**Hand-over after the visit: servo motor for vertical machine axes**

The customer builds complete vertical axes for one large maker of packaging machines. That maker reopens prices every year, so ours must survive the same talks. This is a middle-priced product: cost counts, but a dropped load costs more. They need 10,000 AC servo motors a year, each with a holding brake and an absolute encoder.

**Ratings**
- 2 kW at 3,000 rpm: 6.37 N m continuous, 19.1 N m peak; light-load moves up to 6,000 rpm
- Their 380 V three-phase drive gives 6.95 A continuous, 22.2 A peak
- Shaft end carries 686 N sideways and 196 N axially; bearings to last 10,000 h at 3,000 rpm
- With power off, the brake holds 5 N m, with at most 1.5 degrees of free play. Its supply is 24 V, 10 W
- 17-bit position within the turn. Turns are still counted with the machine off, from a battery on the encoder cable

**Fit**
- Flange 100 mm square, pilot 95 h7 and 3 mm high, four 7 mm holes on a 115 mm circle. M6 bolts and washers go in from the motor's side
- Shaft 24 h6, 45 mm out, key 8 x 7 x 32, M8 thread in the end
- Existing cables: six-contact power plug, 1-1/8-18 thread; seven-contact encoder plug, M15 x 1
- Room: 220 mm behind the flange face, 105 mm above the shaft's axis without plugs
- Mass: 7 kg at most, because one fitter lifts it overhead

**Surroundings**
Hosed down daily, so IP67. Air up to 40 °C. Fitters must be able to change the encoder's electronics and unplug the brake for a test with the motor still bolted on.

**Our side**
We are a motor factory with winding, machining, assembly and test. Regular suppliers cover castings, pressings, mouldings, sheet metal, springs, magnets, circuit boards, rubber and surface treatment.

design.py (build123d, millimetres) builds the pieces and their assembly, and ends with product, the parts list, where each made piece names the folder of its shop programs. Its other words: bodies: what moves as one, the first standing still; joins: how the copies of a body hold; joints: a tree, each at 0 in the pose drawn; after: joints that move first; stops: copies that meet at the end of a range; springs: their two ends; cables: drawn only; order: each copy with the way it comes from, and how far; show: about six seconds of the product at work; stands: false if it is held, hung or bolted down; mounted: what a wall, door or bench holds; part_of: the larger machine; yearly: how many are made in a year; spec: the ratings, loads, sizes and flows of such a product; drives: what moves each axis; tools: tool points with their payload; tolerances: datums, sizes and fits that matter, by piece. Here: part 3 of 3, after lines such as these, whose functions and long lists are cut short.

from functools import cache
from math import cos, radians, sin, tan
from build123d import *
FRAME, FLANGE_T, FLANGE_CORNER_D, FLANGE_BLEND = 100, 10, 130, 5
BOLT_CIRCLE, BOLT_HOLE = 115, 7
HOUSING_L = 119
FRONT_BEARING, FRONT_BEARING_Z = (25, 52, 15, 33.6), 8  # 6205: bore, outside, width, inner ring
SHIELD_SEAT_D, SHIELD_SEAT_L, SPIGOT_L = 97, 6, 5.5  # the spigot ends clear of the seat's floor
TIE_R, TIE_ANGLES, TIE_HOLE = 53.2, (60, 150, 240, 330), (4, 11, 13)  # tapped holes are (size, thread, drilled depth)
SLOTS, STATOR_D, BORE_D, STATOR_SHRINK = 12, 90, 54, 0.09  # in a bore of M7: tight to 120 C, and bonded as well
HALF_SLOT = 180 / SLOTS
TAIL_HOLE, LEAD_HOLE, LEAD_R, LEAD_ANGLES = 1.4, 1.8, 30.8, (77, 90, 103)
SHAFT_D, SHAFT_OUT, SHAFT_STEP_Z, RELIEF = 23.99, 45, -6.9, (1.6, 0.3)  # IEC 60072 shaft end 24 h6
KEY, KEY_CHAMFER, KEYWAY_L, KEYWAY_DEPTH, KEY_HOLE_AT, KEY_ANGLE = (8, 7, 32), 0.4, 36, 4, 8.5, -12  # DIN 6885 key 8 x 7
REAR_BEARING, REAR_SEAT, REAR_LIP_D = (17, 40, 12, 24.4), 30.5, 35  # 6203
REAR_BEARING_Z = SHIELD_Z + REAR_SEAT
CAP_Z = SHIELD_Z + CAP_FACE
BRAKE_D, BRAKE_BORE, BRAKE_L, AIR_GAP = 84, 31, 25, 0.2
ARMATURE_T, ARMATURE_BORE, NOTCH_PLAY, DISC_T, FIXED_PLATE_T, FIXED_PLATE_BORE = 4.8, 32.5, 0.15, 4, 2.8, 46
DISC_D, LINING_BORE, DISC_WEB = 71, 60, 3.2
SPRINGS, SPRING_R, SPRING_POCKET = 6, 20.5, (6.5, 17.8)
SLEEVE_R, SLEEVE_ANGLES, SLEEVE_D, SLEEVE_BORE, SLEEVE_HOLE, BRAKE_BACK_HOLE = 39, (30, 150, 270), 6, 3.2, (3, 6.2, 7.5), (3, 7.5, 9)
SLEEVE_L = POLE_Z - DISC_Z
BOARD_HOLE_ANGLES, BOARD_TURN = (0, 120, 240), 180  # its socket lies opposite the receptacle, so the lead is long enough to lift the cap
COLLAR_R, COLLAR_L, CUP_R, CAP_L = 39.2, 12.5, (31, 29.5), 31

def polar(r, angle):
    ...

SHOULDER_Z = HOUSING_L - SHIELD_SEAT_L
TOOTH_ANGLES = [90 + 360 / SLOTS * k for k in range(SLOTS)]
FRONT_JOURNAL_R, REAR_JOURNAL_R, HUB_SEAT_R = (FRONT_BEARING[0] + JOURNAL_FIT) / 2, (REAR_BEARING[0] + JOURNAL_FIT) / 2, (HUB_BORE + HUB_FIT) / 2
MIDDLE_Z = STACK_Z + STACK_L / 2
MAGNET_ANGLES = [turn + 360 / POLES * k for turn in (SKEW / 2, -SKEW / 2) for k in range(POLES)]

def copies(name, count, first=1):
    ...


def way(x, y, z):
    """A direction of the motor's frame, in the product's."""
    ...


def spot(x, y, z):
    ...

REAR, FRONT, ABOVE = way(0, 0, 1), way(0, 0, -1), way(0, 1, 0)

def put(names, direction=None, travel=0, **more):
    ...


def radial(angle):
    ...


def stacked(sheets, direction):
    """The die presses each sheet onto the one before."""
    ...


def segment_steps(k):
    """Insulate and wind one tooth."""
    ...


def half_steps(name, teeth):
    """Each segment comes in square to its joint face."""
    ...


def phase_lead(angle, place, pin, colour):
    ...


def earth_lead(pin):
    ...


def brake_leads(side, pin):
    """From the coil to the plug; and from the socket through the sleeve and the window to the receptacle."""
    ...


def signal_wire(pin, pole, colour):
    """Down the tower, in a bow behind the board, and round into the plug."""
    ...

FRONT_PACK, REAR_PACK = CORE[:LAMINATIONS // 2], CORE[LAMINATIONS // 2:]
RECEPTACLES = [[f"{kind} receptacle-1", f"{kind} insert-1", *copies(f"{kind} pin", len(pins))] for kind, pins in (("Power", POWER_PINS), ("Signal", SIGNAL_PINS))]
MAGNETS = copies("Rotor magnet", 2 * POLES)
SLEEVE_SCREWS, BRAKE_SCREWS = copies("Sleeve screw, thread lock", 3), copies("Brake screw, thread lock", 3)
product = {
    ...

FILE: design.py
    # The fuses, the servo drive with its overload cut-out, the brake's relay with its suppressor and the stop contactor stand in the machine's cabinet.
    # 380 V three-phase, 6.95 A rated and 22.2 A peak, from the drive: power pins U, V, W; three leads of 1.5 mm2 to the connection ring, and so to the twelve coils in star.
    # Protective earth: power pin PE; one lead of 1.5 mm2 to the lug under the earth screw in the housing, between two washers that bite through the paint.
    # 24 V, 0.35 A, from the brake's relay: two power pins; two leads of 0.14 mm2 to the socket under the blank cover, and two from its plug to the brake coil.
    # 5 V, 60 mA from the drive, 3.6 V from the battery on the cable, the RS-485 pair and the screen: seven signal pins; seven wires to the plug on the encoder board.
    "cables": [
        phase_lead(LEAD_ANGLES[0], 1, 5, "red"), phase_lead(LEAD_ANGLES[1], 0, 0, "white"), phase_lead(LEAD_ANGLES[2], -1, 4, "black"),
        earth_lead(2), *brake_leads(1, 3), *brake_leads(-1, 1),
        *[signal_wire(pin, pole, colour) for pole, (pin, colour) in enumerate(((4, "red"), (5, "black"), (3, "blue"), (0, "purple"), (6, "brown"), (2, "orange"), (1, "grey")), 1)],
    ],
    "order": [
        *[segment_steps(k) for k in range(SLOTS)],
        half_steps("first half", range(SLOTS // 2)), half_steps("second half", range(SLOTS // 2, SLOTS)),
        # The three phase leads are soldered to the ring with the coils' ends, in the open, and tested before the resin is poured.
        {"group": "stator", "steps": [put("@first half"), put("@second half", radial(TOOTH_ANGLES[SLOTS // 2] - HALF_SLOT + 90), 30), put("Connection ring-1", REAR, 10),
                                      put("Front potting-1", in_place="poured"), put("Rear potting-1", in_place="poured")]},
        {"group": "front pack", "steps": stacked(FRONT_PACK, FRONT)}, {"group": "rear pack", "steps": stacked(REAR_PACK, REAR)},
        {"group": "rotor", "steps": [
            put("Shaft-1"), put("Rotor end plate-1", REAR, 145), put("@front pack", REAR, 145), put("@rear pack", REAR, 115),
            *[put(name, radial(KEY_ANGLE + a), 15) for name, a in zip(MAGNETS, MAGNET_ANGLES)],
            put("Rotor end plate-2", REAR, 80), put("Magnet wrap-1", in_place="wound"), put("Brake hub-1", REAR, 65),
            put(["Front bearing inner ring-1", "Front bearing outer ring-1"], FRONT, 75)]},
        {"group": "brake coil", "steps": [put("Brake bobbin-1"), put("Brake coil-1", in_place="wound")]},
        # The coil's leads are threaded out through their hole first, and drawn along their groove as the coil goes down.
        # A splined mandrel centres the disc while the sleeves' screws are tightened; the springs then keep it there.
        {"group": "brake", "steps": [
            put("Brake body-1"), put("@brake coil", FRONT, 25), put("Lead bush-1", ABOVE, 10), put("Brake potting-1", in_place="poured"), put(copies("Brake spring", SPRINGS), FRONT, 22),
            put("Brake armature-1", FRONT, 10), put(copies("Brake sleeve", 3), FRONT, 10), put("Friction disc-1", FRONT, 10), put("Brake plate-1", FRONT, 10),
            put(SLEEVE_SCREWS, FRONT, 20)]},
        # The sleeve is glued into its channel with the socket's two leads in it. The coil's plug is fed up into the pocket
        # ahead of the brake, and its leads ride in the channel beside the sleeve.
        {"group": "shield", "steps": [
            put("Rear shield-1"), put("Lead sleeve-1", FRONT, 20), put("@brake", FRONT, 45), put(BRAKE_SCREWS, REAR, 35),
            put(["Rear bearing inner ring-1", "Rear bearing outer ring-1"], REAR, 25), put("Bearing circlip-1", REAR, 15),
            put("Shield O-ring-1", FRONT, 10), put("Cap O-ring-1", REAR, 15)]},
        # On the bench, with the spline in view: the rotor is turned until hub and disc mesh, and the bearing is pressed home by its inner ring.
        {"group": "rotor and shield", "steps": [put("@rotor"), put("@shield", REAR, 65), put("Shaft circlip-1", REAR, 15)]},
        {"group": "brake connector", "steps": [put("Brake socket-1"), put("Brake plug-1", way(1, 0, 0), 5)]},
        {"group": "board", "steps": [put("Encoder board-1"), put("Encoder socket-1", REAR, 10)]},
        {"group": "cap", "steps": [put("Encoder cap-1"), put("Signal gasket-1", ABOVE, 10), put(RECEPTACLES[1], ABOVE, 15),
                                   put(copies("Receptacle screw, thread lock", 4), ABOVE, 15)]},
        # A fixture clocks the stator as it drops into the hot housing; the pin is driven when that has cooled.
        put("Housing-1"), put("@stator", REAR, 105), put("Stator pin-1", ABOVE, 10), put("Window bush-1", ABOVE, 10),
        # All five leads go out through the window first. A guide on the output shaft and the shield keeps the magnets off the stator.
        put("Wave washer-1", REAR, 120), put("@rotor and shield", REAR, 170), put(copies("Shield screw, thread lock", 4), REAR, 45),
        put("Serrated washer-1", ABOVE, 10), put("Earth lug-1", ABOVE, 10), put("Serrated washer-2", ABOVE, 10), put("Earth screw-1", ABOVE, 10),
        put("Base gasket-1", ABOVE, 10), put("Connector base-1", ABOVE, 15), put(copies("Lock washer", 4, 5), ABOVE, 25), put(copies("Base screw", 4), ABOVE, 30),
        # The six leads are soldered to their cups above the base, and their slack is coiled into it as the receptacle is set down.
        put("Power gasket-1", ABOVE, 10), put(RECEPTACLES[0], ABOVE, 15), put(copies("Receptacle screw, thread lock", 4, 5), ABOVE, 30),
        put("Magnet holder-1", REAR, 10), put("Holder screw, thread lock-1", REAR, 15), put("Encoder magnet-1", REAR, 5),
        put("Encoder base-1", REAR, 20), put(copies("Encoder screw, thread lock", 3), REAR, 20), put("Encoder screen-1", REAR, 15),
        put("@board", REAR, 10), put(copies("Board screw, thread lock", 3), REAR, 12), put("Encoder plug-1", radial(90 + BOARD_TURN), 8),
        put("@cap", REAR, 40), put(copies("Lock washer", 4), REAR, 30), put(copies("Cap screw", 4), REAR, 45),
        put("@brake connector", ABOVE, 15), put("Cover gasket-1", ABOVE, 10), put("Blank cover-1", ABOVE, 12), put(copies("Cover screw, thread lock", 4), ABOVE, 15),
        put("Shaft seal-1", FRONT, 55), put("Key-1", radial(90 + KEY_ANGLE), 10), put("Rating label-1", way(-1, 0, 0), 10),
    ],
    "show": [{"move": {"brake": AIR_GAP}, "seconds": 0.5}, {"move": {"shaft": 90}, "seconds": 0.7}, {"move": {"shaft": 180}, "seconds": 0.7},
             {"move": {"shaft": 1080}, "seconds": 2, "steady": True}, {"move": {"shaft": 0}, "seconds": 2}, {"move": {"brake": 0}, "seconds": 0.5}],
    "tolerances": {
        "Housing": {"general": "ISO 2768-mK", "datums": [[*polar(TIE_R, 90 - TIE_ANGLES[0]), HOUSING_L], [0, -SHIELD_SEAT_D / 2, SHOULDER_Z + SHIELD_SEAT_L / 2]],
                    "features": [{"at": [0, 0, MIDDLE_Z], "d": STATOR_D, "size": [-0.035, 0]}]},  # M7
        "Shaft": {"features": [{"at": [0, 0, FRONT_BEARING_Z + FRONT_BEARING[2] / 2], "d": 2 * FRONT_JOURNAL_R, "size": [-0.004, 0.005]},  # 25 k5
                               {"at": [0, 0, REAR_BEARING_Z + REAR_BEARING[2] / 2], "d": 2 * REAR_JOURNAL_R, "size": [-0.005, 0.003]}]},  # 17 k5
        # these three set the brake's air gap, within 0.04
        "Brake sleeve": {"datums": [[SLEEVE_D / 2 - 0.5, 0, 0]], "features": [{"at": [SLEEVE_D / 2 - 0.5, 0, SLEEVE_L], "place": 0.01}]},
        "Brake armature": {"datums": [[SPRING_R, 0, 0]], "features": [{"at": [SPRING_R, 0, ARMATURE_T], "place": 0.01}]},
        "Friction disc": {"datums": [[DISC_D / 2 - 2, 0, 0]], "features": [{"at": [DISC_D / 2 - 2, 0, DISC_T], "place": 0.02}]},
    },
    "part_of": "machine axis",
    "stands": False,
    "mounted": ["Housing-1"],
    "spec": {
        "grams": 6200,
        "size": [SHAFT_OUT + CAP_Z + CAP_L, FRAME, None],
        "volts": 380, "watts": 2000, "ip": 67, "rpm": 6000,  # three-phase from the drive, not from the mains, and watts at the shaft
        "mates": [["Housing-1", f"PCD {BOLT_CIRCLE}"]],
        "loads": [{"on": "Shaft-1", "newtons": 686, "way": [0, 0, -1], "at": spot(0, 0, -SHAFT_OUT)},
                  {"on": "Shaft-1", "newtons": 196, "way": REAR, "at": spot(0, 0, -SHAFT_OUT)}, {"joint": "shaft", "newton_metres": 19.1}],
    },
}
